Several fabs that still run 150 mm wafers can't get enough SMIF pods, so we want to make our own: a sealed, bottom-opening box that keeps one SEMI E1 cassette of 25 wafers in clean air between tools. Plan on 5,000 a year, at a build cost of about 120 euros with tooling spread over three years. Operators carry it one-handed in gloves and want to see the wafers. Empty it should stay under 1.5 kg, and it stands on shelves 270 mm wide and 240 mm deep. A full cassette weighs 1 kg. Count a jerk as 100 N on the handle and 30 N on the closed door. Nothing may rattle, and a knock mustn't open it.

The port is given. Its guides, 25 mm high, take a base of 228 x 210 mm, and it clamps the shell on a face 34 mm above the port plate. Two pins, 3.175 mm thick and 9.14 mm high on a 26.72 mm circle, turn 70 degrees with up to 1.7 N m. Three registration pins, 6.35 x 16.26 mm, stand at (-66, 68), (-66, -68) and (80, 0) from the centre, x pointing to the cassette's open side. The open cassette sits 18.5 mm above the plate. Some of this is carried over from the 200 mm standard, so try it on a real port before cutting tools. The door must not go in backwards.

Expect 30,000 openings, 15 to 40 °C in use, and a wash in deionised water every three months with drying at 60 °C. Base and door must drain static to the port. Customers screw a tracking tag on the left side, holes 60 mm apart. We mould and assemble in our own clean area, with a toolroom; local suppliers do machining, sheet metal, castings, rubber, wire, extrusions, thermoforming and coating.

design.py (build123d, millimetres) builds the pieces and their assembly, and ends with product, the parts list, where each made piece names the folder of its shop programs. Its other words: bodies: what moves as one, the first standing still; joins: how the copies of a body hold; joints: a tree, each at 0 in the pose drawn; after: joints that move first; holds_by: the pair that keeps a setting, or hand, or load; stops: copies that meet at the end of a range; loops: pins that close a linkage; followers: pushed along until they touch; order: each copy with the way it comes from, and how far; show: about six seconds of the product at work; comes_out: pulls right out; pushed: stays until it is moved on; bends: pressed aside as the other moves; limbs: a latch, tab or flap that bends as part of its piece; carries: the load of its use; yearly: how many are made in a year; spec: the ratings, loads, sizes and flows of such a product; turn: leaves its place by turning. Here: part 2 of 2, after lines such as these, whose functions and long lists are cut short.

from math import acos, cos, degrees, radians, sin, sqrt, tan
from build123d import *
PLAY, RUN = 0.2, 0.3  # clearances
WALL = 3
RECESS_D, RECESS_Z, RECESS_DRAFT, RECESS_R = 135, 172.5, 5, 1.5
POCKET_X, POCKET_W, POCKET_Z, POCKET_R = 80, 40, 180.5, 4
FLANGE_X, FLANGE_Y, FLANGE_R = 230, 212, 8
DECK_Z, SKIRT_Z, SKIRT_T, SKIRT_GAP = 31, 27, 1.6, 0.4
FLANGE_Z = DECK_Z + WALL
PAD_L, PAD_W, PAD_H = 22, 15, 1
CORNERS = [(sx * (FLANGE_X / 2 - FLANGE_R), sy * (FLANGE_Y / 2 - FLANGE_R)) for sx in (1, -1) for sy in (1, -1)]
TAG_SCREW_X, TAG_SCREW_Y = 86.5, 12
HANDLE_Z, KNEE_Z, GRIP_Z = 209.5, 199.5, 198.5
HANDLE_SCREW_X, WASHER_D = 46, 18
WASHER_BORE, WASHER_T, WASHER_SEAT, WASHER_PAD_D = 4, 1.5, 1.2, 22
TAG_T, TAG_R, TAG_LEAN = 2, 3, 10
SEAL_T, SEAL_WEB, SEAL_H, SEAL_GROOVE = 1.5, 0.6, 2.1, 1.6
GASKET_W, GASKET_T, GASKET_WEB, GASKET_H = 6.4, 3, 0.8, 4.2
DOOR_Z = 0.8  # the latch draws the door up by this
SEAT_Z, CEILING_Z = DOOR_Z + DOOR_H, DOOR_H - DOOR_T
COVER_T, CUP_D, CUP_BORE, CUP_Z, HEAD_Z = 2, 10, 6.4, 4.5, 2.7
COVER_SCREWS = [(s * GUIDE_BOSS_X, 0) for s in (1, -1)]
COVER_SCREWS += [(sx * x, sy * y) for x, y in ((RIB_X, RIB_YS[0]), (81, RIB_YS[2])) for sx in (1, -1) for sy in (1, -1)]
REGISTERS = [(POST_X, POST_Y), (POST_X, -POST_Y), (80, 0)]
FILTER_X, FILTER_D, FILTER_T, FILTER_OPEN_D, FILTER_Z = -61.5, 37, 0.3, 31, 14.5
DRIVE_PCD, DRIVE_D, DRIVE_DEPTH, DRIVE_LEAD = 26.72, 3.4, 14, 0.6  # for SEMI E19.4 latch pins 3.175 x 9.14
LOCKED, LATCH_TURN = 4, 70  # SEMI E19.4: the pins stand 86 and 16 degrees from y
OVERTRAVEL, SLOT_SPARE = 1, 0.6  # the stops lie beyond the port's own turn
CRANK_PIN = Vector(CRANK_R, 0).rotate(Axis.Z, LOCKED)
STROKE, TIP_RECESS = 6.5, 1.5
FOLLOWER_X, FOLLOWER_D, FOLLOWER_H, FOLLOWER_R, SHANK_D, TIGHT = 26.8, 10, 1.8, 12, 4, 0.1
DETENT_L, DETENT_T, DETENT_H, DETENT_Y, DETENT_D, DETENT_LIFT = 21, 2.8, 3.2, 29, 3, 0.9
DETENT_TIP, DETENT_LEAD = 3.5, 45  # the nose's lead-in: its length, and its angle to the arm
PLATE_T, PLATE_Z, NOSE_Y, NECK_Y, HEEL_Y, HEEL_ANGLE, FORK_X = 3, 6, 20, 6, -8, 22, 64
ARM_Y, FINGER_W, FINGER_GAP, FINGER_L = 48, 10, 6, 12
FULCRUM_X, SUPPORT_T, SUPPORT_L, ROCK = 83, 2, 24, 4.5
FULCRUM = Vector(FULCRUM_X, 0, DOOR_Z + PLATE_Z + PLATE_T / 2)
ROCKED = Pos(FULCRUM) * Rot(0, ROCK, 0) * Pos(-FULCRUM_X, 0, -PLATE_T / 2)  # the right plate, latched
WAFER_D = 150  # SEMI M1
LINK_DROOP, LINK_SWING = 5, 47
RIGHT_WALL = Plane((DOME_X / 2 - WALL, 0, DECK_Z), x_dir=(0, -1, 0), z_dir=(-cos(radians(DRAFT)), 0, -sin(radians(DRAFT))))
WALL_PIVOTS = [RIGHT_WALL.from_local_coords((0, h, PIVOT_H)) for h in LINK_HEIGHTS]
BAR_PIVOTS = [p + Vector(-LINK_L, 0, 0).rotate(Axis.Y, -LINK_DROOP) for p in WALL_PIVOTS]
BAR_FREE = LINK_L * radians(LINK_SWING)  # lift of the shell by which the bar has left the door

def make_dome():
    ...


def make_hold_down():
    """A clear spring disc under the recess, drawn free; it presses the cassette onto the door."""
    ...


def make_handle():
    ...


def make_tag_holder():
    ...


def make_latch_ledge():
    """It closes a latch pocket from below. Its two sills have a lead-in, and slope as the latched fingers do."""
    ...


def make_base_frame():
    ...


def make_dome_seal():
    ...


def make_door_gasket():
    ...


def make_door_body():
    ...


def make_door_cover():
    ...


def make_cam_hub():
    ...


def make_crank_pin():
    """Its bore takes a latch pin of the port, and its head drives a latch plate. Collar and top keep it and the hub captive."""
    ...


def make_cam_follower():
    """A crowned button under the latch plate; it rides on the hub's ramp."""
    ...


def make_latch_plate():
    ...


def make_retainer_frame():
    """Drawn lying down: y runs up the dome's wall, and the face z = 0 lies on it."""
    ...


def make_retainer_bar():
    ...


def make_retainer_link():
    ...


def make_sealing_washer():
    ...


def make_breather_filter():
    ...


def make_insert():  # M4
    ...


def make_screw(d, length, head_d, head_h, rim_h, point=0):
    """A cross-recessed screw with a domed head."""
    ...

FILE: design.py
if __name__ == "__main__":
    plate, follower, ledge, link = make_latch_plate(), make_cam_follower(), make_latch_ledge(), make_retainer_link()
    crank_pin, washer, insert = make_crank_pin(), make_sealing_washer(), make_insert()
    flange_screw = make_screw(4, 12, 9.4, 2.5, 0.6)
    tag_screw = make_screw(3, 10, 6.9, 1.9, 0.5, point=1.5)
    handle_screw = make_screw(4, 16, 9.4, 2.5, 0.6, point=2)
    cover_screw = make_screw(2.9, 13, 5.5, 2.4, 1.5, point=2.3)
    drawn_up = Pos(0, 0, DOOR_Z)
    assembly = Compound(children=[
        drawn_up * make_door_body(),  # Door body-1
        drawn_up * make_door_cover(),  # Door cover-1
        drawn_up * make_cam_hub(),  # Cam hub-1
        *[drawn_up * Pos(CRANK_PIN * s) * crank_pin for s in (1, -1)],  # Crank pin
        *[Rot(0, 0, a) * ROCKED * plate for a in (0, 180)],  # Latch plate
        *[Rot(0, 0, a) * ROCKED * Pos(FOLLOWER_X, 0) * follower for a in (0, 180)],  # Cam follower
        drawn_up * Pos(FILTER_X, 0, FILTER_Z) * make_breather_filter(),  # Breather filter-1
        *[Location((x, y, DOOR_Z + HEAD_Z), (180, 0, 0)) * cover_screw for x, y in COVER_SCREWS],  # Cover screw
        Pos(0, 0, SEAT_Z - GASKET_T) * make_door_gasket(),  # Door gasket-1
        Location() * make_base_frame(),  # Base frame-1
        *[Rot(0, 0, a) * Pos(0, s * ARM_Y) * ledge for a in (0, 180) for s in (1, -1)],  # Latch ledge
        *[Pos(x, y, DECK_Z) * insert for x, y in CORNERS],  # Insert
        Pos(0, 0, DECK_Z - SEAL_GROOVE) * make_dome_seal(),  # Dome seal-1
        Location() * make_dome(),  # Dome-1
        Location() * make_hold_down(),  # Hold down-1
        *[Pos(x, y, FLANGE_Z + PAD_H) * flange_screw for x, y in CORNERS],  # Flange screw
        *[Pos(s * HANDLE_SCREW_X, 0, RECESS_Z - WASHER_SEAT) * washer for s in (1, -1)],  # Sealing washer
        Location() * make_handle(),  # Handle-1
        *[Location((s * HANDLE_SCREW_X, 0, RECESS_Z - WALL - WASHER_SEAT), (180, 0, 0)) * handle_screw for s in (1, -1)],  # Handle screw
        Location() * make_tag_holder(),  # Tag holder-1
        *[Pos(-TAG_SCREW_X, s * TAG_SCREW_Y, POCKET_Z + TAG_T) * tag_screw for s in (1, -1)],  # Tag screw
        RIGHT_WALL.location * make_retainer_frame(),  # Retainer frame-1
        *[Location(p, (0, -LINK_DROOP, 0)) * link for p in WALL_PIVOTS],  # Retainer link
        Location() * make_retainer_bar(),  # Retainer bar-1
    ])


def copies(name, count):
    return [f"{name}-{k + 1}" for k in range(count)]


def made(name, material, finish, **more):
    return {name: {"folder": name.lower().replace(" ", "_"), "material": material, "finish": finish, **more}}


PLATES = (("right", 1, "Latch plate-1", "Cam follower-1"), ("left", -1, "Latch plate-2", "Cam follower-2"))
DETENTS = (("rear detent", 1), ("front detent", -1))
DETENT_XS = (-DETENT_L / 2 - DETENT_TIP - RUN, DETENT_L / 2)
ABOVE, BELOW = [0, 0, 1], [0, 0, -1]

product = {
    "name": "150 mm SMIF wafer pod",
    "yearly": 5000,
    "pieces": {
        **made("Dome", "PC", "clear"),
        **made("Base frame", "PC ESD", "black plastic"),
        **made("Latch ledge", "PC ESD", "black plastic"),
        **made("Hold down", "PC", "clear"),
        **made("Dome seal", "silicone", "grey rubber"),
        **made("Handle", "PC ESD", "black plastic"),
        **made("Sealing washer", "silicone", "light grey rubber"),
        **made("Tag holder", "PC", "clear"),
        **made("Door body", "PC ESD", "black plastic"),
        **made("Door cover", "PC ESD", "black plastic"),
        **made("Door gasket", "silicone", "grey rubber"),
        **made("Cam hub", "acetal (POM)", "white plastic"),
        **made("Crank pin", "PEEK", "tan plastic"),
        **made("Cam follower", "PEEK", "tan plastic"),
        **made("Latch plate", "aluminium 7075-T6", "aluminium"),
        **made("Retainer frame", "PC", "clear"),
        **made("Retainer bar", "PC", "translucent grey plastic"),
        **made("Retainer link", "stainless steel 304", "stainless steel", flexible=True),  # hard-drawn; its ends are sprung into the bar
        "Flange screw": {"bought": "stainless truss head screw M4 x 12", "material": "stainless steel 304", "finish": "stainless steel",
                         "threads": [{"male": True, "d": 4, "pitch": 0.7, "from": [0, 0, 0], "to": [0, 0, -12]}]},
        "Tag screw": {"bought": "stainless truss head tapping screw 3 x 10", "material": "stainless steel 304", "finish": "stainless steel",
                      "threads": [{"male": True, "d": 3, "pitch": -1.06, "from": [0, 0, 0], "to": [0, 0, -10]}]},
        "Handle screw": {"bought": "stainless truss head tapping screw 4 x 16", "material": "stainless steel 304", "finish": "stainless steel",
                         "threads": [{"male": True, "d": 4, "pitch": -1.41, "from": [0, 0, 0], "to": [0, 0, -16]}]},
        "Cover screw": {"bought": "TAPPING 2.9x13", "material": "stainless steel 304", "finish": "stainless steel"},
        "Insert": {"bought": "INSERT M4x8"},
        "Breather filter": {"bought": "self-adhesive vent filter disc 37 mm, H13 membrane on polyester", "material": "PET", "finish": "white plastic", "grams": 0.2},
    },
    "bodies": {
        "door": ["Door body-1", "Door cover-1", "Door gasket-1", "Breather filter-1", *copies("Cover screw", len(COVER_SCREWS))],
        "hub": ["Cam hub-1", *copies("Crank pin", 2)],
        **{f"{side} plate": [plate, follower] for side, _, plate, follower in PLATES},
        "shell": ["Base frame-1", "Dome-1", "Dome seal-1", "Handle-1", "Tag holder-1", "Retainer frame-1", "Hold down-1", *copies("Insert", 4),
                  *copies("Latch ledge", 4), *copies("Flange screw", 4), *copies("Sealing washer", 2), *copies("Handle screw", 2), *copies("Tag screw", 2)],
        "lower link": ["Retainer link-1"],
        "upper link": ["Retainer link-2"],
        "bar": ["Retainer bar-1"],
    },
    "joins": [
        *[[copy, "Base frame-1", "press"] for copy in copies("Insert", 4)],  # knurled and pressed in hot
        *[[copy, "Base frame-1", "weld"] for copy in copies("Latch ledge", 4)],  # ultrasonic, at the energy directors
        *[[follower, plate, "press"] for _, _, plate, follower in PLATES],
        *[[copy, "Cam hub-1", "press"] for copy in copies("Crank pin", 2)],
        ["Hold down-1", "Dome-1", "press"],
        ["Breather filter-1", "Door body-1", "glue"],  # by its adhesive rim
        ["Door gasket-1", "Door body-1", "press"],  # by hand; it peels out for service
    ],
    "joints": [
        {"name": "latch", "type": "hinge", "on": "door", "moves": "hub", "at": [0, 0, DOOR_Z + COVER_T], "axis": ABOVE,
         "range": [-OVERTRAVEL, LATCH_TURN + OVERTRAVEL]},
        *[{"name": side, "type": "turn-slide", "on": "door", "moves": f"{side} plate", "at": [s * FULCRUM_X, 0, FULCRUM.Z],
           "axis": [-s, 0, 0], "about": [0, -s, 0], "range": {"slide": [-RUN, STROKE + RUN], "turn": [-0.1, ROCK + 0.4]}} for side, s, *_ in PLATES],
        # The port holds shell and door and parts them; many ports lower the door instead of raising the shell
        {"name": "lift", "type": "slide", "on": "door", "moves": "shell", "at": [0, 0, SEAT_Z], "axis": ABOVE, "range": [0, 170],
         "after": {"latch": LATCH_TURN}, "comes_out": True, "holds_by": "hand"},
        # Nobody works the retainer: its weight keeps the bar's feet on the door, and it follows the lift
        {"name": "retainer", "type": "hinge", "on": "shell", "moves": "lower link", "at": WALL_PIVOTS[0], "axis": [0, -1, 0], "range": [-LINK_DROOP, LINK_SWING],
         "after": {"latch": LATCH_TURN, "lift": BAR_FREE}, "holds_by": ["Retainer bar-1", "Door body-1"]},
        {"name": "upper link", "type": "hinge", "on": "shell", "moves": "upper link", "at": WALL_PIVOTS[1], "axis": [0, -1, 0]},
        {"name": "bar", "type": "hinge", "on": "lower link", "moves": "bar", "at": BAR_PIVOTS[0], "axis": [0, 1, 0]},
    ],
    "loops": [
        {"between": ["bar", "upper link"], "at": BAR_PIVOTS[1], "axis": [0, 1, 0]},
    ],
    "limbs": [{"name": name, "of": "Cam hub-1", "at": [s * DETENT_L / 2, s * (DETENT_Y - DETENT_T / 2), COVER_T], "axis": ABOVE, "range": [0, degrees(DETENT_LIFT / DETENT_L) + 0.3],
               "box": [[min(s * x for x in DETENT_XS), s * DETENT_Y - DETENT_D, COVER_T], [max(s * x for x in DETENT_XS), s * DETENT_Y + DETENT_D, PLATE_Z]]}
              for name, s in DETENTS],
    "followers": [
        *[{"joint": f"{side}.turn", "between": [follower, "Cam hub-1"], "toward": 1} for side, _, _, follower in PLATES],
        *[{"joint": f"{side}.slide", "between": [plate, pin], "pushed": True} for (side, _, plate, _), pin in zip(PLATES, copies("Crank pin", 2))],
        *[{"joint": name, "between": [name, "Door cover-1"], "toward": -1} for name, _ in DETENTS],
    ],
    "bends": [["Door gasket-1", "Base frame-1"]],  # the gasket is drawn free; the lip bends its web down
    "stops": [
        {"joint": "latch", "at": -OVERTRAVEL, "between": ["Cam hub-1", "Door cover-1"]},
        {"joint": "latch", "at": LATCH_TURN + OVERTRAVEL, "between": ["Cam hub-1", "Door cover-1"]},
        {"joint": "retainer", "at": -LINK_DROOP, "between": ["Retainer link-1", "Retainer frame-1"]},
        {"joint": "retainer", "at": LINK_SWING, "between": ["Retainer bar-1", "Retainer frame-1"]},
    ],
    "order": [
        {"put": ["Dome-1"]},
        {"put": copies("Sealing washer", 2), "from": ABOVE, "travel": 20},
        {"put": ["Handle-1"], "from": ABOVE, "travel": 20},
        {"put": copies("Handle screw", 2), "from": BELOW, "travel": 160},
        {"put": ["Hold down-1"], "from": BELOW, "travel": 160},
        {"put": ["Tag holder-1"], "from": [-1, 0, 0], "travel": 40},
        {"put": copies("Tag screw", 2), "from": ABOVE, "travel": 20},
        {"group": "retainer", "steps": [
            {"put": ["Retainer frame-1"]},
            {"put": copies("Retainer link", 2), "from": [-1, 0, 0], "travel": 30},
            {"put": ["Retainer bar-1"], "from": [-1, 0, 0], "travel": 15},
        ]},
        {"put": ["@retainer"], "from": BELOW, "travel": 160},
        {"group": "base", "steps": [
            {"put": ["Base frame-1"]},
            {"put": copies("Latch ledge", 4), "from": BELOW, "travel": 15},
            {"put": copies("Insert", 4), "from": ABOVE, "travel": 15},
            {"put": ["Dome seal-1"], "from": ABOVE, "travel": 15},
        ]},
        {"put": ["@base"], "from": BELOW, "travel": 30},
        {"put": copies("Flange screw", 4), "from": ABOVE, "travel": 170},
        # The door is built on the bench, put into the frame unlatched and then latched by its hub
        {"group": "door top", "steps": [
            {"put": ["Door body-1"]},
            {"put": ["Door gasket-1"], "from": ABOVE, "travel": 15},
            {"put": ["Breather filter-1"], "from": BELOW, "travel": 20},
        ]},
        {"put": ["@door top"], "from": BELOW, "travel": 30},
        *[{"group": side, "steps": [{"put": [plate]}, {"put": [follower], "from": [-s * tan(radians(ROCK)), 0, -1], "travel": 10}]}
          for side, s, plate, follower in PLATES],
        *[{"put": [f"@{side}"], "path": [[-s * STROKE, 0, STROKE * tan(radians(ROCK))], [0, 0, -20]]} for side, s, *_ in PLATES],
        {"group": "cam", "steps": [{"put": ["Cam hub-1"]}, {"put": copies("Crank pin", 2), "from": ABOVE, "travel": 10}]},
        {"put": ["@cam"], "from": BELOW, "travel": 20},
        {"put": ["Door cover-1"], "from": BELOW, "travel": 20},
        {"put": copies("Cover screw", len(COVER_SCREWS)), "from": BELOW, "travel": 20},
    ],
    "show": [
        {"move": {"latch": LATCH_TURN}, "seconds": 0.8},
        {"move": {"lift": BAR_FREE, "retainer": LINK_SWING}, "seconds": 0.8},
        {"move": {"lift": 150}, "seconds": 1.4},
        {"move": {"lift": BAR_FREE}, "seconds": 1.4},
        {"move": {"lift": 0, "retainer": 0}, "seconds": 0.8},
        {"move": {"latch": 0}, "seconds": 0.8},
    ],
    "carries": [{"on": ["Door body-1"], "newtons": 30}],
    "spec": {
        "wafer": WAFER_D,
        "range_c": [15, 60],
        "size": [240, FLANGE_Y, HANDLE_Z],
        "grams": 1350,
        # A 150 mm port follows SEMI E19.3; the pins here have the sizes of E19.4 (200 mm), and the registration pattern is assumed
        "mates": [
            ["Base frame-1", "SMIF 150 port plate", [0, 0, 0], BELOW],
            ["Door body-1", "SMIF registration pins", [*REGISTERS[2], 0], BELOW],
            ["Cam hub-1", f"holes {DRIVE_PCD}", [0, 0, 0], BELOW],
            ["Door body-1", "SEMI E1 cassette H-bar", [0, 0, SEAT_Z], ABOVE],
        ],
        "work": [{"drive": "latch", "by": "motor", "out": "right.slide", "travel": 6.5, "rated": 1700}],
        "loads": [{"on": "Handle-1", "newtons": 100, "way": ABOVE}, {"joint": "latch", "newton_metres": 1.7}],
    },
}
